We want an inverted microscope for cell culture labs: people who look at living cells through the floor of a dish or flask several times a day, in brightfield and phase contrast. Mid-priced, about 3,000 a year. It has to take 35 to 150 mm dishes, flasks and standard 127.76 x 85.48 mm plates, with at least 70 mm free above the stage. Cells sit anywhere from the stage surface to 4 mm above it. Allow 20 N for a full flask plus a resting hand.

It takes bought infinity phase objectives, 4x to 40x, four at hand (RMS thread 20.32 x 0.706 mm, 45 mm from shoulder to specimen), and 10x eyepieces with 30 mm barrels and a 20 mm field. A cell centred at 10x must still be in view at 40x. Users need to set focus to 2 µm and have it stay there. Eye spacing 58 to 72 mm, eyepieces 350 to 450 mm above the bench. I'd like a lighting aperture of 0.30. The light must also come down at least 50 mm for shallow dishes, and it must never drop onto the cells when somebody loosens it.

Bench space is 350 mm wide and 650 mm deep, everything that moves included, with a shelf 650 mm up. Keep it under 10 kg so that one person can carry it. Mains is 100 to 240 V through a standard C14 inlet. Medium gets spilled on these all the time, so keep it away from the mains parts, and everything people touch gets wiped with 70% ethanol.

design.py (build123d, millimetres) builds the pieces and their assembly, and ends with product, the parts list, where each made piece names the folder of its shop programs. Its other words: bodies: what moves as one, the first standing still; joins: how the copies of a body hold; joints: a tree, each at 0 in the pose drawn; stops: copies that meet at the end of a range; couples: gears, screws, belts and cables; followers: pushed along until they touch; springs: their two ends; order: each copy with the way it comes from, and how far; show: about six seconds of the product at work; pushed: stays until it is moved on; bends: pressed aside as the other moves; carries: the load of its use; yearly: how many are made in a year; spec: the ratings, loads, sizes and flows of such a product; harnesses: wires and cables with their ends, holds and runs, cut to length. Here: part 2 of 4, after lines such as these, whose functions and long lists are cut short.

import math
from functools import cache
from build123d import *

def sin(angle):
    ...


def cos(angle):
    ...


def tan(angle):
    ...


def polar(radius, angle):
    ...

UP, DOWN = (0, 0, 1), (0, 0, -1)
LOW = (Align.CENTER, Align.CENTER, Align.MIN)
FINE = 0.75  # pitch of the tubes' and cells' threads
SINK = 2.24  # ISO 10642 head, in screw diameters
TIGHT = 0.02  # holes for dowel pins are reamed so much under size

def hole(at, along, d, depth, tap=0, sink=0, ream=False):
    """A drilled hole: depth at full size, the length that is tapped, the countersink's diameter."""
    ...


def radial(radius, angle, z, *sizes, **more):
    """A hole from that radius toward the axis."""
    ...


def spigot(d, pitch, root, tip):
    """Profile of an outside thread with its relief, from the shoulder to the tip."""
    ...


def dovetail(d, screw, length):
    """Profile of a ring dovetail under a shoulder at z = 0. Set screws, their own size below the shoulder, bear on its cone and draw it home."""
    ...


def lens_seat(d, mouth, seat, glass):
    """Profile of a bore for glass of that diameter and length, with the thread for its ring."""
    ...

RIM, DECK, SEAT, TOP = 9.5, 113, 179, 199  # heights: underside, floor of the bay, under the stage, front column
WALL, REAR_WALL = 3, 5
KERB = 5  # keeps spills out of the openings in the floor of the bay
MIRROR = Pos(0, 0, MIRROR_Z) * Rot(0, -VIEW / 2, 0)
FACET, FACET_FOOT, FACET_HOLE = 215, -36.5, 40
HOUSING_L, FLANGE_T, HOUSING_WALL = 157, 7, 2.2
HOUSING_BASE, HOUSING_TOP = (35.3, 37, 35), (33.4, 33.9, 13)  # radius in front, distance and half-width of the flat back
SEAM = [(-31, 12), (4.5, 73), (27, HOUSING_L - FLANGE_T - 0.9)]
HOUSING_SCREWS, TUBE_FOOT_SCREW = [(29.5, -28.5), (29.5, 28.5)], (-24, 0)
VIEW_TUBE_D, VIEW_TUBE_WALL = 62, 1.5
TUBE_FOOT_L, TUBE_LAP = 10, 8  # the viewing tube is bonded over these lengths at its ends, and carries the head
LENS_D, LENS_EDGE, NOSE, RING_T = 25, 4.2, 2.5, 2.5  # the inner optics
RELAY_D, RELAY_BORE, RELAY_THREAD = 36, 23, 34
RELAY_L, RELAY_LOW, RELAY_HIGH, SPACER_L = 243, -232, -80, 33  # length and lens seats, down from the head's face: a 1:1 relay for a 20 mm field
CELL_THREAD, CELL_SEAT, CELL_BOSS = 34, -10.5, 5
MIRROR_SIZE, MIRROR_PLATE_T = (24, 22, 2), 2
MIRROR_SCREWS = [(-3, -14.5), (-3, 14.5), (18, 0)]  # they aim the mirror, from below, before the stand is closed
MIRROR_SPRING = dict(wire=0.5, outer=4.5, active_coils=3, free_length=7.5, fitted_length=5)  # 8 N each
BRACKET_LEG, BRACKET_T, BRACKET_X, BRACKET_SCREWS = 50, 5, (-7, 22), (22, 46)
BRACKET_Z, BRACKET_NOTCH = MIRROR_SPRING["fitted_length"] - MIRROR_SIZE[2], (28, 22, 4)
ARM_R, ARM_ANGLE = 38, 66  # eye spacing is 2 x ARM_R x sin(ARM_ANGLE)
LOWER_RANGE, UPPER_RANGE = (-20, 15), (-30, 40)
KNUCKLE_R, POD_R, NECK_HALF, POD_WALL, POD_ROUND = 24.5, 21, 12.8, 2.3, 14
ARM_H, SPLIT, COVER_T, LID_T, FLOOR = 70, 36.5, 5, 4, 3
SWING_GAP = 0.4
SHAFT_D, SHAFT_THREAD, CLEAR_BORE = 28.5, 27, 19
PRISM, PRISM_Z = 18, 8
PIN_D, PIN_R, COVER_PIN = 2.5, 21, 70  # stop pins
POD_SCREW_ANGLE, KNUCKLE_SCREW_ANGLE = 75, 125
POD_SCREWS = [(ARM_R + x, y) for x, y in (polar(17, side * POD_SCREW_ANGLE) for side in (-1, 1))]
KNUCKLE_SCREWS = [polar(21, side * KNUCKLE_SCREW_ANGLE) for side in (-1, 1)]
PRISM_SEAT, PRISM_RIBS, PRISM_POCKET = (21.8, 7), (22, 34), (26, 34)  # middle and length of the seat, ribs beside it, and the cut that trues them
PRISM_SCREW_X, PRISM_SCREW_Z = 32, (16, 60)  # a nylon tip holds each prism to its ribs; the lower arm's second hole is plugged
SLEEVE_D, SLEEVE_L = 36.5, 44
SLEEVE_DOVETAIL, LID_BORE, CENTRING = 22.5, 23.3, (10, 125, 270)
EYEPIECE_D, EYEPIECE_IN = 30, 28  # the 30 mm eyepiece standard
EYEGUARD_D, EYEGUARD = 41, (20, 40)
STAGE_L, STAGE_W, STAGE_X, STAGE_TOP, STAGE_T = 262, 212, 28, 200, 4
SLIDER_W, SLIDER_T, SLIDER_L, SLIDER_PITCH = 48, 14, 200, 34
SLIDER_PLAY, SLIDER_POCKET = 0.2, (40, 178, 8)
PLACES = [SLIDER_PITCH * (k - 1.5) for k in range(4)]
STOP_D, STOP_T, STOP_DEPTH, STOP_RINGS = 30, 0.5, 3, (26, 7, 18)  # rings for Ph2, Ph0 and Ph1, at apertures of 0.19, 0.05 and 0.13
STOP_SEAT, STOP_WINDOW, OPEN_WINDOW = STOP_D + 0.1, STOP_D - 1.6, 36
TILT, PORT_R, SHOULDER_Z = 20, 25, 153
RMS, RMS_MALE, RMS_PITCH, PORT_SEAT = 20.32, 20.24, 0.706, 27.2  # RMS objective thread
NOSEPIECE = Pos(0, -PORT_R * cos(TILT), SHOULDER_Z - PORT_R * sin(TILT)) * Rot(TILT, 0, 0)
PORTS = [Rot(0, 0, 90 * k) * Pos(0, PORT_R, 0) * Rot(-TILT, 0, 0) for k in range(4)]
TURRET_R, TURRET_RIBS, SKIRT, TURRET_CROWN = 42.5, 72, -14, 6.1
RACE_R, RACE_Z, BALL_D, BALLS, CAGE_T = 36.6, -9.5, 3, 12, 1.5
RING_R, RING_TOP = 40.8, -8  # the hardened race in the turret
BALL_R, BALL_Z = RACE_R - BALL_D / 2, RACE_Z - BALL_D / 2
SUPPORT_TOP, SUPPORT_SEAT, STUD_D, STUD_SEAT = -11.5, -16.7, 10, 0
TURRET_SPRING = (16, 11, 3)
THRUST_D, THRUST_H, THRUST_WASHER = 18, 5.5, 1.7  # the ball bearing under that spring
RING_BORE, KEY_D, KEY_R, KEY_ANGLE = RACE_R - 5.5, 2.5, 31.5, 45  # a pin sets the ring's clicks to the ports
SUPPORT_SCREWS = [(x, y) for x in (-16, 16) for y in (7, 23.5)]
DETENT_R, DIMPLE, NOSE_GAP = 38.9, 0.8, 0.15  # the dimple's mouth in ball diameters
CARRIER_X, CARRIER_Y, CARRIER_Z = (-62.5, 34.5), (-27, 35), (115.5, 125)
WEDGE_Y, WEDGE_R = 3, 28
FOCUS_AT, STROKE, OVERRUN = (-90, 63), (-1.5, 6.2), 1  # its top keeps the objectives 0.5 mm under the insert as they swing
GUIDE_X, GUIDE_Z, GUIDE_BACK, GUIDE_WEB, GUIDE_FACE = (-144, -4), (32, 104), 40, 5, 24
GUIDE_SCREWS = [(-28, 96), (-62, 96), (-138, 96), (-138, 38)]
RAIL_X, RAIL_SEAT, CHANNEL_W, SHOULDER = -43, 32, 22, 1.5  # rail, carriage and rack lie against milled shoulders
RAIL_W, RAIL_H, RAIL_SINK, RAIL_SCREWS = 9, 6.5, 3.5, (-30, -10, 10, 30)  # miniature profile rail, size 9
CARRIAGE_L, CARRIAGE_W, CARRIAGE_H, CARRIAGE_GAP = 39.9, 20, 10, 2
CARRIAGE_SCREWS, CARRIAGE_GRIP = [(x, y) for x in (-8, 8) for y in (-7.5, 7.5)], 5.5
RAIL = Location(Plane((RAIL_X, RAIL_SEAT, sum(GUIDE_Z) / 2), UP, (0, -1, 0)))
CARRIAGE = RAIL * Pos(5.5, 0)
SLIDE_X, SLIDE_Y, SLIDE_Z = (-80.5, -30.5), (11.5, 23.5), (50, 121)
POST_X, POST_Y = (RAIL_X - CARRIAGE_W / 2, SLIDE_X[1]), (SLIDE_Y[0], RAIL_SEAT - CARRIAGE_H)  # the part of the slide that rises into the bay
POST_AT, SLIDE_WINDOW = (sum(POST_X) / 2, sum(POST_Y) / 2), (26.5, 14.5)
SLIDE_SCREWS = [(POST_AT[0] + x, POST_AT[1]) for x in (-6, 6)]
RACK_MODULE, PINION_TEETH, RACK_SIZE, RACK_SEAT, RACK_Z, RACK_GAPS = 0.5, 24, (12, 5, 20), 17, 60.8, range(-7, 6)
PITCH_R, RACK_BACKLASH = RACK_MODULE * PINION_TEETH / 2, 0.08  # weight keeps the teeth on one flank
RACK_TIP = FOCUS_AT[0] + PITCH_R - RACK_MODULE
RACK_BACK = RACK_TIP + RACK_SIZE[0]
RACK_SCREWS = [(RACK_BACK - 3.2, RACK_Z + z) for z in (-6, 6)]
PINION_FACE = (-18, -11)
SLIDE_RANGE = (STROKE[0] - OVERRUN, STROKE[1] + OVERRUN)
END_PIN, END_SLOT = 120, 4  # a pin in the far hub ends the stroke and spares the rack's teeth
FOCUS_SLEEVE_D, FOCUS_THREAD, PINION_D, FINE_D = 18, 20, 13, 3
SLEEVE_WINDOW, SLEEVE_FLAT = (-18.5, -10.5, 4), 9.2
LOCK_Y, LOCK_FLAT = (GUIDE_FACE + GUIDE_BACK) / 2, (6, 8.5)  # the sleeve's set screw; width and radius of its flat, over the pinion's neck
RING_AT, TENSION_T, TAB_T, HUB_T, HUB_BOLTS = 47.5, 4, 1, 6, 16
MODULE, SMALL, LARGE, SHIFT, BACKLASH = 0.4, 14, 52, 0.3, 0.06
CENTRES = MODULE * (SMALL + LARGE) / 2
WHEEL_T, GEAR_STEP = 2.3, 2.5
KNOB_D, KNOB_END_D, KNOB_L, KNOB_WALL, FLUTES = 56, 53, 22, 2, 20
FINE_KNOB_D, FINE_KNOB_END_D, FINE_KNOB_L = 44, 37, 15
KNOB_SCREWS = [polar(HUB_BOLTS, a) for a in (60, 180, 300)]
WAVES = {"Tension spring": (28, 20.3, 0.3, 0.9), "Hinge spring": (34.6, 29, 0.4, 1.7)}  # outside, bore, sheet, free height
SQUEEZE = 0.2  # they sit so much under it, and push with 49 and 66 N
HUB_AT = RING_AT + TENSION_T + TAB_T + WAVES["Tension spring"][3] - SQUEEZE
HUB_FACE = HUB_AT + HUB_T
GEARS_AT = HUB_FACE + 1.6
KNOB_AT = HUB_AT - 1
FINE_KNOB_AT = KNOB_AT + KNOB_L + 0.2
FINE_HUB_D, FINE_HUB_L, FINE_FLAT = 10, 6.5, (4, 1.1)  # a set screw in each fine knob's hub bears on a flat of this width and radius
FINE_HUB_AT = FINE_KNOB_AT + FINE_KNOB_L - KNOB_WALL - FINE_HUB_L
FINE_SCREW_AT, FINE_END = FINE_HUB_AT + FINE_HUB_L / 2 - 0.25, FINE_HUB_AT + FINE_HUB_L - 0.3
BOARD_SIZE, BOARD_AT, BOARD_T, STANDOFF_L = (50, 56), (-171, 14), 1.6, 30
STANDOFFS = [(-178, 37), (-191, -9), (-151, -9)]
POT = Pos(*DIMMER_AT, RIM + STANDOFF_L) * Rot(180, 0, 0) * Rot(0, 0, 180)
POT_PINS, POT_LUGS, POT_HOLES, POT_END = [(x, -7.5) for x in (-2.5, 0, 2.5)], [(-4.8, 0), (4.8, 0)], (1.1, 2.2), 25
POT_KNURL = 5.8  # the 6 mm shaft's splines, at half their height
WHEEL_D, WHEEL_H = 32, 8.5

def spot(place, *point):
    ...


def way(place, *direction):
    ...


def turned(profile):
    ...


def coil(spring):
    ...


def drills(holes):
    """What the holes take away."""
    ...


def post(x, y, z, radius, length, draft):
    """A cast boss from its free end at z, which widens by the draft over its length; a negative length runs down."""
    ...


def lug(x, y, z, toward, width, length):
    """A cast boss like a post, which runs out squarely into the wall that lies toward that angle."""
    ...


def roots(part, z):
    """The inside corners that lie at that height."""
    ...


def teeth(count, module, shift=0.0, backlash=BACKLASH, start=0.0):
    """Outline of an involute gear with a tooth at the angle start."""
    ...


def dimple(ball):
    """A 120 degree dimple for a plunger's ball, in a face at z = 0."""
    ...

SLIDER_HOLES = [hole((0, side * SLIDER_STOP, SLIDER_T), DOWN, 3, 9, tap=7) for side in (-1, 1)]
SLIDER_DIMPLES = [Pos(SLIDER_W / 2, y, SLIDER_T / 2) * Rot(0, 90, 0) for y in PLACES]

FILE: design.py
def make_slider():
    with BuildPart() as slider:
        Box(SLIDER_W, SLIDER_L, SLIDER_T, align=LOW)
        with BuildSketch():
            RectangleRounded(*SLIDER_POCKET[:2], 9)
        extrude(amount=SLIDER_POCKET[2], mode=Mode.SUBTRACT)
        with Locations((0, PLACES[0], SLIDER_T)):
            Hole(OPEN_WINDOW / 2)
        with Locations(*[(0, y, SLIDER_T) for y in PLACES[1:]]):
            CounterBoreHole(STOP_WINDOW / 2, STOP_SEAT / 2, STOP_DEPTH)
        add([place * dimple(2.5) for place in SLIDER_DIMPLES] + drills(SLIDER_HOLES), mode=Mode.SUBTRACT)
    return slider.part


def ring_stop(mean):
    """Opaque foil with a ring of light, whose middle hangs on three spokes."""
    with BuildPart() as stop:
        with BuildSketch():
            Circle(STOP_D / 2)
            with BuildSketch(mode=Mode.SUBTRACT):
                Circle(mean / 2 + 0.8)
                Circle(mean / 2 - 0.8, mode=Mode.SUBTRACT)
                with PolarLocations(mean / 2, 3):
                    Rectangle(4, 0.8, mode=Mode.SUBTRACT)
        extrude(amount=STOP_T)
    return stop.part


def make_ring_stop_ph0():
    return ring_stop(STOP_RINGS[1])


def make_ring_stop_ph1():
    return ring_stop(STOP_RINGS[2])


def make_ring_stop_ph2():
    return ring_stop(STOP_RINGS[0])


# ---------------------------------------------------------------- nosepiece

TURRET = [(STUD_D / 2 + 0.03, RING_TOP), (RING_R, RING_TOP), (RING_R, SKIRT), (TURRET_R, SKIRT), (TURRET_R, TURRET_CROWN - (TURRET_R - 12) * tan(TILT)), (12, TURRET_CROWN),
          (THRUST_D / 2 + 0.1, TURRET_CROWN), (THRUST_D / 2 + 0.1, STUD_SEAT - THRUST_H), (STUD_D / 2 + 0.03, STUD_SEAT - THRUST_H)]
TURRET_HOLES = [hole((*polar(KEY_R, KEY_ANGLE), RING_TOP), UP, KEY_D - TIGHT, 5.1, ream=True)]
RIB_CUTTER, RIB_DEPTH = 3, 0.5


def make_turret():
    with BuildPart() as turret:
        add(turned(TURRET))
        with Locations(*PORTS):
            Cylinder(PORT_SEAT / 2, 5, align=LOW, mode=Mode.SUBTRACT)
            Cylinder(RMS / 2, 32, mode=Mode.SUBTRACT)
        with PolarLocations(TURRET_R + RIB_CUTTER / 2 - RIB_DEPTH, TURRET_RIBS, 180 / TURRET_RIBS):
            Cylinder(RIB_CUTTER / 2, -4 * SKIRT, mode=Mode.SUBTRACT)
        add(drills(TURRET_HOLES), mode=Mode.SUBTRACT)
    return turret.part


RACE_RING = [(RING_BORE, RACE_Z), (RACE_R, RACE_Z), (RACE_R, SKIRT), (RING_R - 0.03, SKIRT), (RING_R - 0.03, RING_TOP), (RING_BORE, RING_TOP)]


def make_race_ring():
    with BuildPart() as ring:
        add(turned(RACE_RING))
        add([Pos(*polar(DETENT_R, 90 * k), SKIRT) * Rot(180, 0, 0) * dimple(3) for k in range(4)], mode=Mode.SUBTRACT)
        with BuildSketch(Plane.XY.offset(RACE_Z)):
            with PolarLocations(KEY_R - 1, 1, KEY_ANGLE):
                SlotCenterToCenter(2, KEY_D + 0.04)
        extrude(amount=RING_TOP - RACE_Z, mode=Mode.SUBTRACT)
    return ring.part


RACE_CONE = BALL_R + BALL_Z - BALL_D / 2 * math.sqrt(2)  # r + z all along the support's race
SUPPORT = [(3, SUPPORT_SEAT), (RACE_R - 0.4, SUPPORT_SEAT), (RACE_R - 0.4, RACE_CONE - RACE_R + 0.4), (RACE_CONE - SUPPORT_TOP, SUPPORT_TOP), (3, SUPPORT_TOP)]
SUPPORT_HOLES = [hole((x, y, SUPPORT_TOP), DOWN, 3.4, 6.5, sink=3 * SINK) for x, y in SUPPORT_SCREWS] + [hole((0, PORT_R + SKIRT * tan(TILT), SUPPORT_TOP), DOWN, 20, 6)]


def make_turret_support():
    with BuildPart() as support:
        add(turned(SUPPORT))
        add(drills(SUPPORT_HOLES), mode=Mode.SUBTRACT)
    return support.part


def make_ball_cage():
    with BuildPart() as cage:
        with BuildSketch():
            Circle(RACE_R - 0.4)
            Circle(RACE_R - 5.4, mode=Mode.SUBTRACT)
            with PolarLocations(BALL_R, BALLS):  # each pocket's mouth is narrower than its ball
                Circle(BALL_D / 2 + 0.1, mode=Mode.SUBTRACT)
        extrude(amount=CAGE_T)
    return cage.part


STUD_HEAD = STUD_SEAT + TURRET_SPRING[2]
STUD = [(0, SUPPORT_SEAT + 0.2), *spigot(6, 0.75, SUPPORT_TOP, SUPPORT_SEAT + 0.2)[::-1], (STUD_D / 2 - 0.02, SUPPORT_TOP), (STUD_D / 2 - 0.02, STUD_HEAD), (8.8, STUD_HEAD), (8.8, TURRET_CROWN), (0, TURRET_CROWN)]
DRIVER_SLOT = (1.5, 1.2)


def slotted(profile):
    """A turned piece with a driver's slot across its top."""
    with BuildPart() as part:
        add(turned(profile))
        with Locations((0, 0, max(z for _, z in profile) - DRIVER_SLOT[1])):
            Box(50, DRIVER_SLOT[0], 5, align=LOW, mode=Mode.SUBTRACT)
    return part.part


def make_turret_stud():
    return slotted(STUD)


WEDGE_SEAT = NOSEPIECE * Pos(0, 0, SUPPORT_SEAT)


def carrier_body(inset=0, stock=0):
    (x0, x1), (y0, y1), (z0, z1) = CARRIER_X, CARRIER_Y, CARRIER_Z
    with BuildPart() as body:
        add(post(0, WEDGE_Y, z1 + 25, WEDGE_R - inset - 0.8, z0 + 1 - z1 - 25, 1.5) if not inset else post(0, WEDGE_Y, z1 + 25, WEDGE_R - 4.5, z0 + 1 - z1 - 25, 2.5))
        split(bisect_by=Plane(WEDGE_SEAT).offset(stock - 2 * inset), keep=Keep.BOTTOM)
        with BuildSketch(Plane.XY.offset(z0)):
            with Locations(((x0 + x1) / 2, (y0 + y1) / 2)):
                RectangleRounded(x1 - x0 - 1.6 * inset, y1 - y0 - 1.6 * inset, 4 - inset / 2)
        extrude(amount=z1 - z0 - inset, taper=3 if inset else 2)
    return body.part


def carrier_casting(stock=0):
    with BuildPart() as casting:
        add(carrier_body(0, stock))
        add(carrier_body(WALL), mode=Mode.SUBTRACT)
        with BuildSketch(Plane.XY.offset(SLIDE_Z[1] - stock)):  # pad on the slide
            with Locations(POST_AT):
                RectangleRounded(21, 10, 2)
        extrude(amount=2, taper=-5)
    return casting.part


CARRIER_HOLES = {
    "top": [hole((x, y, CARRIER_Z[1]), DOWN, 4.5, 5, sink=4 * SINK) for x, y in SLIDE_SCREWS],
    "seat": [hole(spot(WEDGE_SEAT, x, y, 0), way(WEDGE_SEAT, *DOWN), 3, 8.5, tap=7) for x, y in SUPPORT_SCREWS] + [hole(spot(WEDGE_SEAT, 0, DETENT_R, 0), way(WEDGE_SEAT, *DOWN), 5, 11.5, tap=10)],
}
CARRIER_BORE = 20


def make_carrier():
    with BuildPart() as carrier:
        add(carrier_casting())
        Cylinder(CARRIER_BORE / 2, 2 * STAGE_TOP, mode=Mode.SUBTRACT)
        add(drills(sum(CARRIER_HOLES.values(), [])), mode=Mode.SUBTRACT)
    return carrier.part


# ---------------------------------------------------------------- focus drive

def guide_section(stock=0):
    web, boss, face = GUIDE_BACK - GUIDE_WEB, FOCUS_SLEEVE_D / 2 + 5, GUIDE_FACE - stock
    left, right, edge, floor = RAIL_X - CHANNEL_W / 2, RAIL_X + CHANNEL_W / 2, RAIL_X + RAIL_W / 2 - stock, RAIL_SEAT - stock
    channel = [(left, face), (left, floor), (edge, floor), (edge, RAIL_SEAT - SHOULDER), (right, RAIL_SEAT - SHOULDER), (right, face)]
    return [(GUIDE_X[0], GUIDE_BACK), (GUIDE_X[0], web), (FOCUS_AT[0] - boss, web), (FOCUS_AT[0] - boss, face), *channel, (GUIDE_X[1], face), (GUIDE_X[1], GUIDE_BACK)]


GUIDE_HOLES = {
    "face": [hole(at, (0, 1, 0), 4, 19.5, tap=18) for at in [(x, GUIDE_FACE, z) for x, z in GUIDE_SCREWS[:2]] + [spot(MIRROR, 0, GUIDE_FACE, z) for z in BRACKET_SCREWS]]
    + [hole((x, GUIDE_BACK - GUIDE_WEB, z), (0, 1, 0), 4, 8.5, tap=7) for x, z in GUIDE_SCREWS[2:]]
    + [hole(spot(RAIL, x, 0, 0), (0, 1, 0), 3, 10.5, tap=9.2) for x in RAIL_SCREWS] + [hole((FOCUS_AT[0], GUIDE_FACE, FOCUS_AT[1]), (0, 1, 0), FOCUS_SLEEVE_D, 19, ream=True)],
    "end": [hole((FOCUS_AT[0], LOCK_Y, GUIDE_Z[0]), UP, 6, 27, tap=25)],
}


def make_focus_guide():
    with BuildPart() as guide:
        with BuildSketch(Plane.XY.offset(GUIDE_Z[0])):
            Polygon(*guide_section(), align=None)
        extrude(amount=GUIDE_Z[1] - GUIDE_Z[0], dir=UP)
        add(drills(sum(GUIDE_HOLES.values(), [])), mode=Mode.SUBTRACT)
    return guide.part


SLIDE_STEP = DECK - WALL - SLIDE_RANGE[1]  # it meets the stand before the carriage leaves its rail
SLIDE_HOLES = {
    "carriage": [hole(spot(CARRIAGE, x, y, CARRIAGE_H + CARRIAGE_GRIP), (0, 1, 0), 3.4, 7) for x, y in CARRIAGE_SCREWS],
    "rack": [hole((x, RACK_SEAT, z), (0, 1, 0), 3, 9, tap=7.7) for x, z in RACK_SCREWS],
    "end": [hole((x, y, SLIDE_Z[1]), DOWN, 4, 12.5, tap=10) for x, y in SLIDE_SCREWS],
}


def make_focus_slide():
    (x0, x1), (y0, y1) = SLIDE_X, SLIDE_Y
    with BuildPart() as slide:
        with BuildSketch(Plane.XY.offset(SLIDE_Z[0])):
            Polygon((x0, RACK_SEAT), (RACK_BACK, RACK_SEAT), (RACK_BACK, y0), (x1, y0), (x1, POST_Y[1]), (POST_X[0], POST_Y[1]), (POST_X[0], y1), (x0, y1), align=None)
        extrude(amount=SLIDE_Z[1] - SLIDE_Z[0], dir=UP)
        with Locations((POST_X[0], 0, SLIDE_STEP)):
            Box(x1 - x0, 2 * GUIDE_BACK, SLIDE_Z[1], align=(Align.MAX, Align.CENTER, Align.MIN), mode=Mode.SUBTRACT)
        with Locations(*[CARRIAGE * Pos(x, y, CARRIAGE_H + CARRIAGE_GRIP) for x, y in CARRIAGE_SCREWS]):
            Cylinder(3, y1 - y0, align=LOW, mode=Mode.SUBTRACT)
        add(drills(sum(SLIDE_HOLES.values(), [])), mode=Mode.SUBTRACT)
    return slide.part


RACK_HOLES = [hole((x, RACK_SEAT - RACK_SIZE[1], z), (0, 1, 0), 3.4, 6) for x, z in RACK_SCREWS]


def make_rack():
    pitch = math.pi * RACK_MODULE
    half = lambda depth: pitch / 4 + RACK_BACKLASH / 2 + (RACK_MODULE - depth) * tan(20)
    with BuildPart() as rack:
        with BuildSketch(Plane.XZ.offset(-RACK_SEAT)):
            with Locations((RACK_TIP + RACK_SIZE[0] / 2, RACK_Z)):
                Rectangle(RACK_SIZE[0], RACK_SIZE[2])
            with Locations(*[(RACK_TIP, FOCUS_AT[1] + k * pitch) for k in RACK_GAPS]):
                Polygon((0, -half(0)), (2.25 * RACK_MODULE, -half(2.25 * RACK_MODULE)), (2.25 * RACK_MODULE, half(2.25 * RACK_MODULE)), (0, half(0)), align=None, mode=Mode.SUBTRACT)
        extrude(amount=RACK_SIZE[1])
        add(drills(RACK_HOLES), mode=Mode.SUBTRACT)
    return rack.part


SLEEVE_END, SLEEVE_STEP = -RING_AT + 0.1, RING_AT - 0.7
FOCUS_SLEEVE = [(PINION_D / 2, SLEEVE_END), (FOCUS_SLEEVE_D / 2 - 0.5, SLEEVE_END), (FOCUS_SLEEVE_D / 2 - 0.01, SLEEVE_END + 0.5), (FOCUS_SLEEVE_D / 2 - 0.01, SLEEVE_STEP), (FOCUS_THREAD / 2, SLEEVE_STEP),
                (FOCUS_THREAD / 2, HUB_FACE), (11.25, HUB_FACE), (11.25, GEARS_AT - 0.1), (PINION_D / 2, GEARS_AT - 0.1)]


def make_focus_sleeve():
    with BuildPart() as sleeve:
        add(turned(FOCUS_SLEEVE))
        for start, end, floor in (SLEEVE_WINDOW, (SLEEVE_STEP - 1, HUB_AT - 0.2, SLEEVE_FLAT)):  # window for the rack, flat for the keyed washer
            with Locations((floor + 5, 0, start)):
                Box(10, FOCUS_THREAD, end - start, align=LOW, mode=Mode.SUBTRACT)
        with Locations((0, -LOCK_FLAT[1] - 1, -LOCK_Y)):
            Box(FOCUS_SLEEVE_D, 2, LOCK_FLAT[0], mode=Mode.SUBTRACT)
    return sleeve.part


JOURNAL, PINION_NECK, PINION_END, WHEEL_HUB = PINION_D / 2 - 0.02, 5.2, -HUB_FACE + 2.5, (6, 8)
PINION_SHAFT = [(2.5, PINION_END), (JOURNAL - 0.3, PINION_END), (JOURNAL, PINION_END + 0.3), (JOURNAL, -GUIDE_BACK - 1), (PINION_NECK, -GUIDE_BACK - 1), (PINION_NECK, PINION_FACE[0]),
                (JOURNAL, PINION_FACE[0]), (JOURNAL, PINION_FACE[1]), (PINION_NECK, PINION_FACE[1]), (PINION_NECK, PINION_FACE[1] + 12), (JOURNAL, PINION_FACE[1] + 12), (JOURNAL, GEARS_AT),
                (WHEEL_HUB[0] / 2, GEARS_AT), (WHEEL_HUB[0] / 2, GEARS_AT - WHEEL_HUB[1] - 1), (2.5, GEARS_AT - WHEEL_HUB[1] - 1)]
HUB_SCREW_Z, PINION_FLAT = HUB_AT + 0.9, 5.7


def make_pinion_shaft():
    with BuildPart() as shaft:
        add(turned(PINION_SHAFT))
        with BuildSketch(Plane.XY.offset(PINION_FACE[0])):
            Circle(PINION_D)
            add(teeth(PINION_TEETH, RACK_MODULE, backlash=RACK_BACKLASH), mode=Mode.SUBTRACT)
        extrude(amount=PINION_FACE[1] - PINION_FACE[0], mode=Mode.SUBTRACT)
        with Locations((PINION_FLAT + 1, 0, PINION_END)):
            Box(2, PINION_D, 6, align=LOW, mode=Mode.SUBTRACT)
    return shaft.part


TENSION_RING = [(FOCUS_THREAD / 2, 0), (KNOB_D / 2 - 0.4, 0), (KNOB_D / 2, 0.4), (KNOB_D / 2, TENSION_T - 0.4), (KNOB_D / 2 - 0.4, TENSION_T), (FOCUS_THREAD / 2, TENSION_T)]


def make_tension_ring():
    return turned(TENSION_RING)


def make_keyed_washer():
    with BuildPart() as washer:
        with BuildSketch():
            Circle(FOCUS_THREAD / 2 + 4)
            with BuildSketch(mode=Mode.SUBTRACT):
                Circle(FOCUS_THREAD / 2 + 0.1)
                split(bisect_by=Plane.YZ.offset(SLEEVE_FLAT + 0.1), keep=Keep.BOTTOM)
        extrude(amount=TAB_T)
    return washer.part


GEAR_HUB = [(FOCUS_THREAD / 2 + 0.025, 0), (20, 0), (20, HUB_T), (FOCUS_THREAD / 2 + 0.325, HUB_T), (FOCUS_THREAD / 2 + 0.025, HUB_T - 0.3)]
GEAR_HUB_HOLES = [hole((x, y, HUB_T), DOWN, 3, 9, tap=7.5) for x, y in KNOB_SCREWS] + [hole((CENTRES, 0, HUB_T), DOWN, FINE_D - TIGHT, 8, ream=True)]


def make_gear_hub():
    with BuildPart() as hub:
        add(turned(GEAR_HUB))
        add(drills(GEAR_HUB_HOLES), mode=Mode.SUBTRACT)
    return hub.part


PLAIN_HUB = [(PINION_D / 2, RING_AT), (KNOB_D / 2 - 0.4, RING_AT), (KNOB_D / 2, RING_AT + 0.4), (KNOB_D / 2, RING_AT + TENSION_T), (20, RING_AT + TENSION_T), (20, HUB_FACE),
             (FINE_D / 2 + 0.025, HUB_FACE), (FINE_D / 2 + 0.025, 0.5 - PINION_END), (PINION_D / 2, 0.5 - PINION_END)]
PLAIN_HUB_HOLES = ([hole((x, y, HUB_FACE), DOWN, 3, 9, tap=7.5) for x, y in KNOB_SCREWS]
                   + [hole((*polar(HUB_BOLTS, END_PIN), HUB_FACE), DOWN, 3 - TIGHT, 14, ream=True), radial(20, 0, HUB_SCREW_Z, 4, 17, tap=15.5)])


def make_plain_hub():
    with BuildPart() as hub:
        add(turned(PLAIN_HUB))
        add(drills(PLAIN_HUB_HOLES), mode=Mode.SUBTRACT)
    return hub.part


def tip_radius(count, shift):
    return MODULE * (count / 2 + 1 + shift)


PRESS = 0.015  # on the radius
OUTPUT_WHEEL = [(FINE_D / 2 + 0.025, -WHEEL_HUB[1]), (WHEEL_HUB[0] / 2 - 0.2, -WHEEL_HUB[1]), (WHEEL_HUB[0] / 2 + PRESS, 0.5 - WHEEL_HUB[1]), (WHEEL_HUB[0] / 2 + PRESS, 0),
                (tip_radius(LARGE, -SHIFT), 0), (tip_radius(LARGE, -SHIFT), GEAR_STEP), (FINE_D / 2 + 0.025, GEAR_STEP)]
SUN = [(FINE_D / 2 - PRESS, 0), (tip_radius(SMALL, SHIFT), 0), (tip_radius(SMALL, SHIFT), GEAR_STEP), (FINE_D / 2 - PRESS, GEAR_STEP)]
GEAR_BORE, GEAR_SEAT, GEAR_L = FINE_D + 0.06, 4.6, 2 * GEAR_STEP - 0.1
PINION_T = GEAR_L - WHEEL_T
GEAR_PINION = [(GEAR_BORE / 2, 0), (tip_radius(SMALL, SHIFT), 0), (tip_radius(SMALL, SHIFT), PINION_T), (GEAR_SEAT / 2 + PRESS, PINION_T), (GEAR_SEAT / 2 + PRESS, GEAR_L - 0.15),
               (GEAR_SEAT / 2 - 0.1, GEAR_L), (GEAR_BORE / 2, GEAR_L)]
GEAR_WHEEL = [(GEAR_SEAT / 2, 0), (tip_radius(LARGE, -SHIFT), 0), (tip_radius(LARGE, -SHIFT), WHEEL_T), (GEAR_SEAT / 2, WHEEL_T)]


def hobbed(blank, outline, width):
    with BuildPart() as gear:
        add(turned(blank))
        with BuildSketch():
            Circle(CENTRES)
            add(outline, mode=Mode.SUBTRACT)
        extrude(amount=width, mode=Mode.SUBTRACT)
    return gear.part


def make_output_wheel():
    return hobbed(OUTPUT_WHEEL, teeth(LARGE, MODULE, -SHIFT), GEAR_STEP)


def make_sun_gear():
    return hobbed(SUN, teeth(SMALL, MODULE, SHIFT), GEAR_STEP)


def make_gear_pinion():
    return hobbed(GEAR_PINION, teeth(SMALL, MODULE, SHIFT), PINION_T)


def make_gear_wheel():
    return hobbed(GEAR_WHEEL, teeth(LARGE, MODULE, -SHIFT), WHEEL_T)


FINE_TIP = [(FINE_D / 2, FINE_END - 0.3), (FINE_D / 2 - 0.3, FINE_END), (0, FINE_END)]
FINE_SHAFT = [(r, -z) for r, z in FINE_TIP[::-1]] + FINE_TIP


def make_fine_shaft():
    with BuildPart() as shaft:
        add(turned(FINE_SHAFT))
        with Locations(*[(FINE_FLAT[1] + 1, 0, side * FINE_SCREW_AT) for side in (-1, 1)]):
            Box(2, FINE_D, FINE_FLAT[0], mode=Mode.SUBTRACT)
    return shaft.part


FINE_HUB = [(FINE_D / 2 + 0.025, 0), (FINE_HUB_D / 2, 0), (FINE_HUB_D / 2, FINE_HUB_L), (FINE_D / 2 + 0.025, FINE_HUB_L)]
FINE_HUB_HOLES = [radial(FINE_HUB_D / 2, 0, FINE_SCREW_AT - FINE_HUB_AT, 3, 6.8, tap=6)]


def make_fine_hub():
    with BuildPart() as hub:
        add(turned(FINE_HUB))
        add(drills(FINE_HUB_HOLES), mode=Mode.SUBTRACT)
    return hub.part


DRAG_WASHER = (9, 3.2, 0.8)
DRAG_AT = KNOB_AT + KNOB_L + DRAG_WASHER[2]
# 9 N, whose friction keeps the nosepiece's weight from turning the gears
DRAG_SPRING = dict(wire=0.7, outer=8.6, active_coils=3, free_length=11.5, fitted_length=round(FINE_HUB_AT - DRAG_AT, 1))


def make_drag_spring():
    return coil(DRAG_SPRING)


def fluted(base_d, end_d, length, start, corner, flute_r, count=FLUTES):
    """A solid tapered grip whose flutes begin at start and deepen toward its end."""
    rise = (base_d - end_d) / 2 / length
    a, b = Vector(base_d / 2 - rise * start + flute_r, 0, start), Vector(end_d / 2 + flute_r - 1, 0, length)
    with BuildPart() as grip:
        Cone(base_d / 2, end_d / 2, length, align=LOW)
        fillet(grip.edges().sort_by(Axis.Z)[-1], corner)
        add([Rot(0, 0, 360 * (k + 0.5) / count) * (Plane(a - (b - a) * 0.05, z_dir=b - a) * Solid.make_cylinder(flute_r, length)) for k in range(count)], mode=Mode.SUBTRACT)
    return grip.part


@cache
def coarse_knob_body():
    return fluted(KNOB_D, KNOB_END_D, KNOB_L, 6, 2, 4)


def make_coarse_knob():
    ceiling, sun = KNOB_L - KNOB_WALL, GEARS_AT + 4 * GEAR_STEP + 0.1 - KNOB_AT
    with BuildPart() as knob:
        add(coarse_knob_body())
        with BuildPart(mode=Mode.SUBTRACT) as room:
            Cone(KNOB_D / 2 - 2.1, KNOB_END_D / 2 - 2.1, ceiling, align=LOW)
            fillet(room.edges().sort_by(Axis.Z)[-1], 1)
        add([post(x, y, HUB_FACE - KNOB_AT, 3.2, ceiling - HUB_FACE + KNOB_AT + 0.5, 0.7) for x, y in KNOB_SCREWS])
        add([post(x, 0, z, 3, ceiling - z + 0.5, 1) for x, z in ((0, sun), (CENTRES, sun + 0.2))])
        fillet(roots(knob, ceiling), 0.5)
        add([post(x, y, KNOB_L, 1.65, -KNOB_L, 0.6) for x, y in KNOB_SCREWS + [(0, 0)]], mode=Mode.SUBTRACT)
        with Locations((CENTRES, 0)):
            Cylinder(FINE_D / 2 + 0.1, ceiling, align=LOW, mode=Mode.SUBTRACT)
    return knob.part


@cache
def fine_knob_body():
    return fluted(FINE_KNOB_D, FINE_KNOB_END_D, FINE_KNOB_L, 3, 2.5, 3)


def key_way():
    """The hole in a fine knob through which its set screw is reached."""
    return Pos(FINE_HUB_D / 2 - 1, 0, FINE_SCREW_AT - FINE_KNOB_AT) * Rot(0, 90, 0) * tube(3.4, 0, FINE_KNOB_D)


def make_fine_knob():
    ceiling = FINE_KNOB_L - KNOB_WALL
    with BuildPart() as knob:
        add(fine_knob_body())
        with BuildPart(mode=Mode.SUBTRACT) as room:
            Cone(FINE_KNOB_D / 2 - 1.8, FINE_KNOB_END_D / 2 - 2.1, ceiling, align=LOW)
            fillet(room.edges().sort_by(Axis.Z)[-1], 1)
        add(post(0, 0, ceiling - FINE_HUB_L, FINE_HUB_D / 2 + 1.4, FINE_HUB_L + 0.5, 0.7))
        fillet(roots(knob, ceiling), 0.5)
        Cylinder(FINE_HUB_D / 2, ceiling, align=LOW, mode=Mode.SUBTRACT)
        add(key_way(), mode=Mode.SUBTRACT)
    return knob.part


# ---------------------------------------------------------------- viewing path

LENS_CELL = [(RELAY_BORE / 2, CELL_SEAT - 1.5), (CELL_THREAD / 2 - 1, CELL_SEAT - 1.5), (CELL_THREAD / 2 - 1, -CELL_BOSS), (CELL_THREAD / 2 - 0.4, -CELL_BOSS), *spigot(CELL_THREAD, FINE, 0, -CELL_BOSS)[-2::-1],
             (CELL_THREAD / 2 + 1.5, 0), (CELL_THREAD / 2 + 1.5, KERB), *lens_seat(LENS_D, KERB, CELL_SEAT, LENS_EDGE), (RELAY_BORE / 2, CELL_SEAT)]


def make_lens_cell():
    return slotted(LENS_CELL)


BRACKET_HOLES = {
    "foot": [hole((x, y, BRACKET_Z), UP, 3, 7.5, tap=6.2) for x, y in MIRROR_SCREWS],
    "upright": [hole((0, GUIDE_FACE, z), (0, -1, 0), 4.3, 6) for z in BRACKET_SCREWS],
}


def make_mirror_bracket():
    with BuildPart() as bracket:
        with BuildSketch(Plane.YZ.offset(BRACKET_X[0])):
            with Locations((GUIDE_FACE, BRACKET_Z)):
                Rectangle(BRACKET_LEG, BRACKET_T, align=(Align.MAX, Align.MIN))
                Rectangle(BRACKET_T, BRACKET_LEG, align=(Align.MAX, Align.MIN))
        extrude(amount=BRACKET_X[1] - BRACKET_X[0])
        with BuildSketch(Plane.XY.offset(BRACKET_Z)):  # the light passes here
            RectangleRounded(*BRACKET_NOTCH)
        extrude(amount=BRACKET_T, mode=Mode.SUBTRACT)
        add(drills(sum(BRACKET_HOLES.values(), [])), mode=Mode.SUBTRACT)
    return bracket.part


def make_mirror_plate():
    with BuildPart() as plate:
        with BuildSketch():
            with Locations((-MIRROR_SIZE[0] / 2, 0)):
                RectangleRounded(MIRROR_SIZE[0] / 2 + BRACKET_X[1], 2 * MIRROR_SCREWS[1][1] + 8, 3, align=(Align.MIN, Align.CENTER))
            with Locations(*MIRROR_SCREWS):
                Circle(1.65, mode=Mode.SUBTRACT)
        extrude(amount=MIRROR_PLATE_T)
    return plate.part


def make_mirror_spring():
    return coil(MIRROR_SPRING)


def housing_body(inset=0, stock=0):
    """Round in front, with a flat back that widens toward the stand."""
    ends = (-1, HOUSING_L - FLANGE_T) if inset else (-stock, HOUSING_L + stock)
    with BuildPart() as body:
        for k in range(5):
            z = ends[0] + (ends[1] - ends[0]) * k / 4
            r, back, half = (a + (b - a) * z / HOUSING_L - less for a, b, less in zip(HOUSING_BASE, HOUSING_TOP, (inset, inset, inset / 2)))
            touch = math.degrees(math.atan2(half, back) + math.acos(r / math.hypot(back, half)))
            with BuildSketch(Plane.XY.offset(z)):
                with BuildLine():
                    ThreePointArc(polar(r, touch), (-r, 0), polar(r, -touch))
                    Polyline(polar(r, -touch), (back, -half), (back, half), polar(r, touch))
                make_face()
        loft()
    return body.part


def housing_window(side, reach=40):
    """One half of the opening that shows the viewing tube; it widens outward by its draft."""
    with BuildPart() as window:
        for y in (0, side * reach):
            grow = abs(y) * tan(1.2)
            (x0, z0), (x1, z1), (x2, z2) = SEAM
            with BuildSketch(Plane.XZ.offset(-y)):
                with BuildLine():
                    arc = ThreePointArc((x0 + grow, z0 - grow), (x1 + grow, z1 - grow / 2), (x2 + 1.3 * grow, z2 + grow))
                    Polyline(arc @ 1, (-45 - grow, z2 + grow), (-45 - grow, z0 - grow), arc @ 0)
                make_face()
        loft(ruled=True)
    return window.part


def housing_casting(stock=0):
    ceiling = HOUSING_L - FLANGE_T
    with BuildPart() as bosses:
        with BuildSketch(Plane.XY.offset(-stock)):
            with Locations(*[(x + 5, y + math.copysign(5, y)) for x, y in HOUSING_SCREWS]):
                RectangleRounded(19, 19, 4.5)
        extrude(amount=120, taper=-1)
        add(housing_body(1), mode=Mode.INTERSECT)
    with BuildPart() as casting:
        add(housing_body(0, stock))
        add(housing_body(HOUSING_WALL), mode=Mode.SUBTRACT)
        add([housing_window(side) for side in (-1, 1)], mode=Mode.SUBTRACT)
        add(bosses.part)
        add([post(x, y, 12, 1.4, -13, 2) for x, y in HOUSING_SCREWS], mode=Mode.SUBTRACT)
        bore = VIEW_TUBE_D / 2 - VIEW_TUBE_WALL - 0.1
        add(turned([(bore - 2.4, ceiling + 1), (bore - 2.2, ceiling - TUBE_LAP), (bore - 0.15, ceiling - TUBE_LAP), (bore, ceiling), (bore, ceiling + 1)]))  # spigot for the viewing tube
        add(post(0, 0, ceiling - stock, RELAY_D / 2 + 0.5, 1, 3))  # seat for the relay tube
        add(post(0, 0, HOUSING_L + stock, RELAY_THREAD / 2 - 1.5, -FLANGE_T - 2, 3), mode=Mode.SUBTRACT)
    return casting.part


HOUSING_HOLES = {"base": [hole((x, y, 0), UP, 5, 14, tap=11) for x, y in HOUSING_SCREWS], "top": [hole((-PIN_R, 0, HOUSING_L), DOWN, PIN_D - TIGHT, 6, ream=True)]}


def make_tube_housing():
    with BuildPart() as housing:
        add(housing_casting())
        with Locations((0, 0, HOUSING_L)):
            Hole(RELAY_THREAD / 2, FLANGE_T + 1)
        add(drills(sum(HOUSING_HOLES.values(), [])), mode=Mode.SUBTRACT)
    return housing.part


VIEW_TUBE_L = HOUSING_L - FLANGE_T - 0.5


def make_viewing_tube():
    with BuildPart() as tube:
        Cylinder(VIEW_TUBE_D / 2, VIEW_TUBE_L, align=LOW)
        Hole(VIEW_TUBE_D / 2 - VIEW_TUBE_WALL)
    return tube.part


TUBE_FOOT_R = VIEW_TUBE_D / 2 - VIEW_TUBE_WALL - 0.1
TUBE_FOOT = [(RELAY_D / 2 + 0.05, 0.5 - WALL), (FACET_HOLE / 2 - 0.03, 0.5 - WALL), (FACET_HOLE / 2 - 0.03, 0), (TUBE_FOOT_R, 0), (TUBE_FOOT_R, TUBE_FOOT_L), (RELAY_D / 2 + 0.05, TUBE_FOOT_L)]
TUBE_FOOT_HOLES = [hole((*TUBE_FOOT_SCREW, 0), UP, 5, 13.5, tap=12)]


def make_tube_foot():
    """It centres the head on the stand, holds the viewing tube down and steadies the relay tube."""
    with BuildPart() as foot:
        add(turned(TUBE_FOOT))
        add(drills(TUBE_FOOT_HOLES), mode=Mode.SUBTRACT)
    return foot.part


RELAY_GLASS = 2 * LENS_EDGE + SPACER_L

RELAY_TUBE = [(RELAY_D / 2, -RELAY_L), (RELAY_D / 2, -FLANGE_T), *spigot(RELAY_THREAD, FINE, -FLANGE_T, 0), *lens_seat(LENS_D, 0, RELAY_HIGH, RELAY_GLASS),
              (RELAY_BORE / 2, RELAY_HIGH), (RELAY_BORE / 2, RELAY_LOW), *lens_seat(LENS_D, -RELAY_L, RELAY_LOW, LENS_EDGE)[::-1]]
# The spacer is faced to suit the lenses when the head is collimated; it is made at its mean length
SPACER = [(RELAY_BORE / 2, 0), (LENS_D / 2 - 0.05, 0), (LENS_D / 2 - 0.05, SPACER_L), (RELAY_BORE / 2, SPACER_L)]


def make_relay_tube():
    return turned(RELAY_TUBE)


def make_lens_spacer():
    return turned(SPACER)


# ---------------------------------------------------------------- binocular head

def knuckle_span(upper):
    return (SPLIT, ARM_H) if upper else (0, SPLIT - COVER_T)


def swing_room(upper, more=0, stock=0):
    """What an arm leaves free for the other arm's knuckle."""
    z = SPLIT - stock if upper else SPLIT - COVER_T + stock
    return post(0, 0, z + more * (FLOOR + stock) / POD_WALL, KNUCKLE_R + SWING_GAP + more, (-1 if upper else 1) * 45, 0.8)


def binocular_body(upper, inset=0, stock=0):
    """The outside of one arm, a pod on a knuckle, or with an inset the room in it."""
    low, high = knuckle_span(upper)
    floor, top, draft = FLOOR if inset else 0, ARM_H + stock + inset, 1.1 if inset else 1
    bottom = floor + (SWING_GAP if upper else 0)
    with BuildPart() as pod:
        add(post(ARM_R, 0, bottom, POD_R - inset - (ARM_H - bottom) * tan(draft), top - bottom, draft))
        fillet(pod.edges().sort_by(Axis.Z)[0], POD_ROUND - inset)
    with BuildPart() as body:
        half = NECK_HALF - inset
        with BuildSketch(Plane.YZ.offset(10)) as neck:
            Polygon(*[(s * (half - (ARM_H - z) * tan(0.7)), z) for s, z in ((-1, bottom + 0.5), (1, bottom + 0.5), (1, top), (-1, top))], align=None)
            fillet(neck.vertices().group_by(Axis.Y)[0], 10 - inset if upper else 5 - inset)
        extrude(amount=ARM_R - 18)
        add(pod.part)
        if upper or not inset:
            add(swing_room(upper, inset, stock), mode=Mode.SUBTRACT)
        start = low + (floor or -stock)
        add(post(0, 0, start, KNUCKLE_R - inset - (high - start) * tan(draft), high + stock + inset - start, draft))
    return body.part


def binocular_casting(upper, stock=0):
    (low, high), side = knuckle_span(upper), 1 if upper else -1
    top = low + PRISM_Z + PRISM + 1
    with BuildPart() as inside:
        add([lug(x, y, ARM_H + stock, math.copysign(POD_SCREW_ANGLE, y), 4.6, -ARM_H) for x, y in POD_SCREWS])
        add([lug(x, y, high + stock, math.copysign(KNUCKLE_SCREW_ANGLE, y), 4.6, low - high) for x, y in KNUCKLE_SCREWS])
        add(lug(PRISM_SCREW_X, side * 15, top, side * 105, 6, -top))
        with BuildSketch(Plane.XY.offset(low + PRISM_Z + 0.5)):  # the prism's seat and ribs, as cast
            with Locations((PRISM_SEAT[0], 0)):
                Rectangle(PRISM_SEAT[1], PRISM - 6)
        extrude(amount=FLOOR - PRISM_Z - 1, taper=-3)
        with BuildSketch(Plane.XY.offset(top)):
            with Locations(*[(x, -side * (PRISM - 0.5)) for x in PRISM_RIBS]):
                Rectangle(2.2, PRISM)
        extrude(amount=-top, taper=-0.7)
        add(binocular_body(upper, 1, stock), mode=Mode.INTERSECT)
    with BuildPart() as casting:
        add(binocular_body(upper, 0, stock))
        add(binocular_body(upper, POD_WALL, stock), mode=Mode.SUBTRACT)
        add(inside.part)
        add(post(0, 0, low - stock, SHAFT_D / 2 - 0.8, FLOOR + 1, 3), mode=Mode.SUBTRACT)
    return casting.part


STOP_GROOVE = (PIN_D + 0.1, 1.7)


def stop_arc(upper):
    """The angles on an arm between which its stop pin runs."""
    pin, (least, most) = (COVER_PIN + 2 * ARM_ANGLE, UPPER_RANGE) if upper else (180 - ARM_ANGLE, LOWER_RANGE)
    return pin - most, pin - least


def binocular_holes(upper):
    side = 1 if upper else -1
    return {"top": [hole((x, y, z), DOWN, 2, 8, tap=6.5) for places, z in ((POD_SCREWS, ARM_H), (KNUCKLE_SCREWS, knuckle_span(upper)[1])) for x, y in places],
            "side": [hole((PRISM_SCREW_X, side * (POD_R - 1), z), (0, -side, 0), 3, 10.5, tap=9.2) for z in PRISM_SCREW_Z[upper:]]}


def binocular_arm(upper):
    low, (start, end) = knuckle_span(upper)[0], stop_arc(upper)
    with BuildPart() as arm:
        add(binocular_casting(upper))
        with Locations((0, 0, low)):
            Cylinder(SHAFT_D / 2, 2 * FLOOR + 1, mode=Mode.SUBTRACT)
        with BuildSketch(Plane.XY.offset(low + PRISM_Z)):
            with Locations((PRISM_POCKET[0], 0)):
                RectangleRounded(PRISM_POCKET[1], PRISM, 6)
        extrude(amount=ARM_H, mode=Mode.SUBTRACT)
        with BuildSketch(Plane.XY.offset(low)):
            SlotArc(Edge.make_circle(PIN_R, start_angle=start, end_angle=end), STOP_GROOVE[0])
        extrude(amount=STOP_GROOVE[1], dir=UP, mode=Mode.SUBTRACT)
        add(drills(sum(binocular_holes(upper).values(), [])), mode=Mode.SUBTRACT)
    return arm.part


def make_lower_arm():
    return binocular_arm(False)


def make_upper_arm():
    return binocular_arm(True)


def lid_outline(upper):
    with BuildSketch() as outline:
        with Locations((ARM_R, 0)):
            Circle(POD_R)
        with Locations((ARM_R / 2, 0)):
            Rectangle(ARM_R, 2 * NECK_HALF)
        if upper:
            Circle(KNUCKLE_R)
        else:
            Circle(KNUCKLE_R + SWING_GAP, mode=Mode.SUBTRACT)
    return outline.sketch


def lid_holes(upper):
    centring = [hole(Vector(ARM_R, 0, LID_T / 2) + polar(POD_R, angle), (*polar(-1, angle), 0), 2, 11.5, tap=10) for angle in CENTRING]
    return [hole((x, y, LID_T), DOWN, 2.4, 5, sink=2 * SINK) for x, y in POD_SCREWS + (KNUCKLE_SCREWS if upper else [])] + centring


def lid(upper):
    with BuildPart() as plate:
        extrude(lid_outline(upper), amount=LID_T)
        with Locations((ARM_R, 0)):
            Hole(LID_BORE / 2)
        add(drills(lid_holes(upper)), mode=Mode.SUBTRACT)
    return plate.part


def make_lower_lid():
    return lid(False)


def make_upper_lid():
    return lid(True)


KNUCKLE_COVER = [(SHAFT_THREAD / 2, 0), (KNUCKLE_R, 0), (KNUCKLE_R, COVER_T), (SHAFT_THREAD / 2, COVER_T)]
KNUCKLE_COVER_HOLES = [hole((x, y, COVER_T), DOWN, 2.4, 6, sink=2 * SINK + 0.2) for x, y in KNUCKLE_SCREWS] + [hole((*polar(PIN_R, COVER_PIN), COVER_T), DOWN, PIN_D - TIGHT, 7, ream=True)]


def make_knuckle_cover():
    with BuildPart() as cover:
        add(turned(KNUCKLE_COVER))
        add(drills(KNUCKLE_COVER_HOLES), mode=Mode.SUBTRACT)
    return cover.part


SHAFT_HEAD = FLOOR + WAVES["Hinge spring"][3] - SQUEEZE
BEARING_SHAFT = [(CLEAR_BORE / 2, 0.2 - COVER_T), *spigot(SHAFT_THREAD, FINE, 0, 0.2 - COVER_T)[::-1], (SHAFT_D / 2 - 0.02, 0), (SHAFT_D / 2 - 0.02, SHAFT_HEAD),
                 (17.3, SHAFT_HEAD), (17.3, SHAFT_HEAD + 2.5), (CLEAR_BORE / 2, SHAFT_HEAD + 2.5)]


def make_bearing_shaft():
    return slotted(BEARING_SHAFT)


def make_cover_disc():
    with BuildPart() as disc:
        Cylinder(ARM_R - SLEEVE_D / 2 - 0.75, 2, align=LOW)
    return disc.part


EYEPIECE_SLEEVE = [(CLEAR_BORE / 2, -LID_T), *dovetail(SLEEVE_DOVETAIL, 2, LID_T)[::-1], (14, 0), (14, 0.4), (SLEEVE_D / 2, 0.4), (SLEEVE_D / 2, SLEEVE_L),
                   (EYEPIECE_D / 2 + 0.5, SLEEVE_L), (EYEPIECE_D / 2 + 0.01, SLEEVE_L - 0.5), (EYEPIECE_D / 2 + 0.01, 4), (CLEAR_BORE / 2, 4)]
LOCK_ANGLE, LOCK_Z = 180, SLEEVE_L - 6
SLEEVE_HOLES = [radial(SLEEVE_D / 2, LOCK_ANGLE, LOCK_Z, 3, 6, tap=4.5)]


def make_eyepiece_sleeve():
    with BuildPart() as sleeve:
        add(turned(EYEPIECE_SLEEVE))
        add(drills(SLEEVE_HOLES), mode=Mode.SUBTRACT)
    return sleeve.part


# ---------------------------------------------------------------- dimmer

def on_board(x, y):
    return x - BOARD_AT[0], BOARD_AT[1] - y


def make_driver_board():
    with BuildPart() as board:
        with BuildSketch():
            RectangleRounded(*BOARD_SIZE, 2)
            with Locations(*[on_board(*at) for at in STANDOFFS]):
                Circle(1.6, mode=Mode.SUBTRACT)
            for places, d in zip((POT_PINS, POT_LUGS), POT_HOLES):
                with Locations(*[on_board(*spot(POT, x, y, 0)[:2]) for x, y in places]):
                    Circle(d / 2, mode=Mode.SUBTRACT)
        extrude(amount=BOARD_T)
    return board.part


@cache
def dimmer_wheel_body():
    with BuildPart() as body:
        Cone(WHEEL_D / 2, WHEEL_D / 2 - 0.2, WHEEL_H, align=LOW)
        with PolarLocations(WHEEL_D / 2 + 0.4, 36, 5):
            Cone(0.8, 1.05, WHEEL_H, align=LOW, mode=Mode.SUBTRACT)
    return body.part


def make_dimmer_wheel():
    ceiling = WHEEL_H - 1.5
    with BuildPart() as wheel:
        add(dimmer_wheel_body())
        Cone(WHEEL_D / 2 - 2, WHEEL_D / 2 - 2.2, ceiling, align=LOW, mode=Mode.SUBTRACT)
        add(post(0, 0, 0, 4.5, ceiling + 0.5, 1))
        fillet(roots(wheel, ceiling), 0.5)
        Cylinder(POT_KNURL / 2 - 0.04, ceiling, align=LOW, mode=Mode.SUBTRACT)
        add(post(0, 0, 1.5, 3.1, -1.5, 3), mode=Mode.SUBTRACT)
    return wheel.part


# ---------------------------------------------------------------- bought parts

def screw(standard, d, length):
    r = d / 2
    head = {"ISO4762": [(r, 0), ({3: 2.75, 4: 3.5, 5: 4.25}.get(d), 0), ({3: 2.75, 4: 3.5, 5: 4.25}.get(d), d), (0, d)],
            "ISO7380": [(r, 0), (0.95 * d, 0), (0.95 * d, 0.1 * d), (0.7 * d, 0.37 * d), (0.38 * d, 0.55 * d), (0, 0.55 * d)],
            "ISO10642": [(r, r - SINK * r), (SINK * r, 0), (0, 0)], "ISO4026": [(r, 0), (0, 0)]}[standard]
    with BuildPart() as part:
        add(turned([(0, -length), (0.77 * r, -length), (r, 0.12 * d - length), *head]))
        with BuildSketch(Plane.XY.offset(head[-1][1])):
            RegularPolygon((0.4 if standard == "ISO4762" else 0.26) * d, 6, major_radius=False)
        extrude(amount=-0.4 * d, mode=Mode.SUBTRACT)
    return part.part


def tube(outside, bore, length):
    return turned([(bore / 2, 0), (outside / 2, 0), (outside / 2, length), (bore / 2, length)] if bore else [(0, 0), (outside / 2, 0), (outside / 2, length), (0, length)])


def hexagon(flats, bore, length):
    with BuildPart() as part:
        with BuildSketch():
            RegularPolygon(flats / 2, 6, major_radius=False)
            Circle(bore / 2, mode=Mode.SUBTRACT)
        extrude(amount=length)
    return part.part


def wave_washer(outside, bore, sheet, high):
    wave = (high - sheet) / 2
    rim = lambda r: Edge.make_spline([(*polar(r, a), wave + wave * cos(3 * a)) for a in range(0, 360, 10)], periodic=True)
    with BuildPart() as washer:
        extrude(Face.make_surface_from_curves(rim(bore / 2), rim(outside / 2)), amount=sheet, dir=UP)
    return washer.part


def lens(d, edge, top, bottom=0):
    """A lens by its edge and the bulge of each face."""
    r, clear = d / 2, d / 2 - 1.3  # flat where its seat and ring bear
    with BuildPart() as glass:
        with BuildSketch(Plane.XZ):
            with BuildLine():
                TangentArc((0, edge + top), (clear, edge), tangent=(1, 0))
                Polyline((clear, edge), (r - 0.25, edge), (r, edge - 0.25), (r, 0.25), (r - 0.25, 0), (clear, 0))
                TangentArc((0, -bottom), (clear, 0), tangent=(1, 0)) if bottom else Line((0, 0), (clear, 0))
                Line((0, -bottom), (0, edge + top))
            make_face()
        revolve(axis=Axis.Z)
    return glass.part


def prism(splitter):
    """A rhomb that shifts the beam by the arm's length; the splitter has a wedge on its first face, and a cube on its last that makes both eyes' paths equal."""
    half = PRISM / 2
    with BuildPart() as glass:
        with BuildSketch(Plane.XZ):
            Polygon((-half, 0), (ARM_R - half, 0), (ARM_R + half, PRISM), (-half if splitter else half, PRISM), align=None)
        extrude(amount=half, both=True)
        if splitter:
            with Locations((ARM_R, 0, PRISM)):
                Box(PRISM, PRISM, PRISM, align=LOW)
    return glass.part


def objective(length, tip):
    """RMS thread, 45 mm from its shoulder to the specimen."""
    taper = min(10 - tip, 6)
    return turned([(0, -1), (7, -1), (7, -4.5), (RMS_MALE / 2, -4.5), (RMS_MALE / 2, 0), (13.2, 0), (13.2, 2), (10.7, 5), (10.7, length - taper - 4), (10, length - taper - 3.3), (10, length - taper),
                   (tip, length), (tip / 2, length), (tip / 2, length - 0.5), (0, length - 0.5)])


EYEPIECE_BARREL = [(0, 2 - EYEPIECE_IN), (11, 2 - EYEPIECE_IN), (11, -EYEPIECE_IN), (EYEPIECE_D / 2 - 0.5, -EYEPIECE_IN), (EYEPIECE_D / 2 - 0.02, 0.5 - EYEPIECE_IN), (EYEPIECE_D / 2 - 0.02, 0), (SLEEVE_D / 2, 0)]
EYEPIECE_TOP = [(SLEEVE_D / 2, EYEGUARD[0]), (EYEGUARD_D / 2, EYEGUARD[0]), (EYEGUARD_D / 2, EYEGUARD[1] - 1), (EYEGUARD_D / 2 - 1, EYEGUARD[1]), (18, EYEGUARD[1]), (16.5, 31), (10, 30), (10, 28), (0, 28.5)]
DIOPTRE_Z, DIOPTRE_LEAD = 8, 9  # 3 mm each way is 5 dioptres
DIOPTRE_CORE = [(SLEEVE_D / 2, DIOPTRE_Z - 3.2), (15.5, DIOPTRE_Z - 3.2), (15.5, DIOPTRE_Z + 4.2), (16.5, DIOPTRE_Z + 4.2), (16.5, 20), (0, 20)]
DIOPTRE_SKIRT = [(0, 23.2), (16.55, 23.2), (16.55, DIOPTRE_Z + 1), (15.55, DIOPTRE_Z + 1), (15.55, DIOPTRE_Z), (SLEEVE_D / 2, DIOPTRE_Z)]


def plunger(d, length, ball, stroke):
    r, lip = ball / 2, 0.06 * ball
    mouth = math.sqrt(r * r - (r - stroke - lip) ** 2) + 0.02
    return turned([(0, -length), (d / 2, -length), (d / 2, -0.08 * d), (0.42 * d, 0), (mouth, 0), (mouth, -lip), (r + 0.05, -lip), (r + 0.05, -0.6 * length), (0, -0.6 * length)])


def plunger_ball(ball, stroke):
    with BuildPart() as part:
        with Locations((0, 0, stroke - ball / 2)):
            Sphere(ball / 2)
    return part.part


def pressed_in(ball, stroke):
    """How far a plunger's ball is pushed back when it lies in its dimple."""
    return stroke - ball / 2 - NOSE_GAP + ball / 2 / sin(60) - DIMPLE * ball / 2 / tan(60)


def rail_bar(length):
    half = [(RAIL_W / 2, 0), (RAIL_W / 2, 2.9), (3.7, 3.8), (3.7, 4.4), (RAIL_W / 2, 5.2), (RAIL_W / 2, RAIL_H)]
    with BuildPart() as bar:
        with BuildSketch(Plane.YZ):
            Polygon(*half, *[(-y, z) for y, z in half[::-1]], align=None)
        extrude(amount=length / 2, both=True)
    return bar.part


def make_rail():
    with BuildPart() as rail:
        add(rail_bar(GUIDE_Z[1] - GUIDE_Z[0]))
        with Locations(*[(x, 0, RAIL_H) for x in RAIL_SCREWS]):
            CounterBoreHole(1.75, 3, RAIL_SINK)
    return rail.part
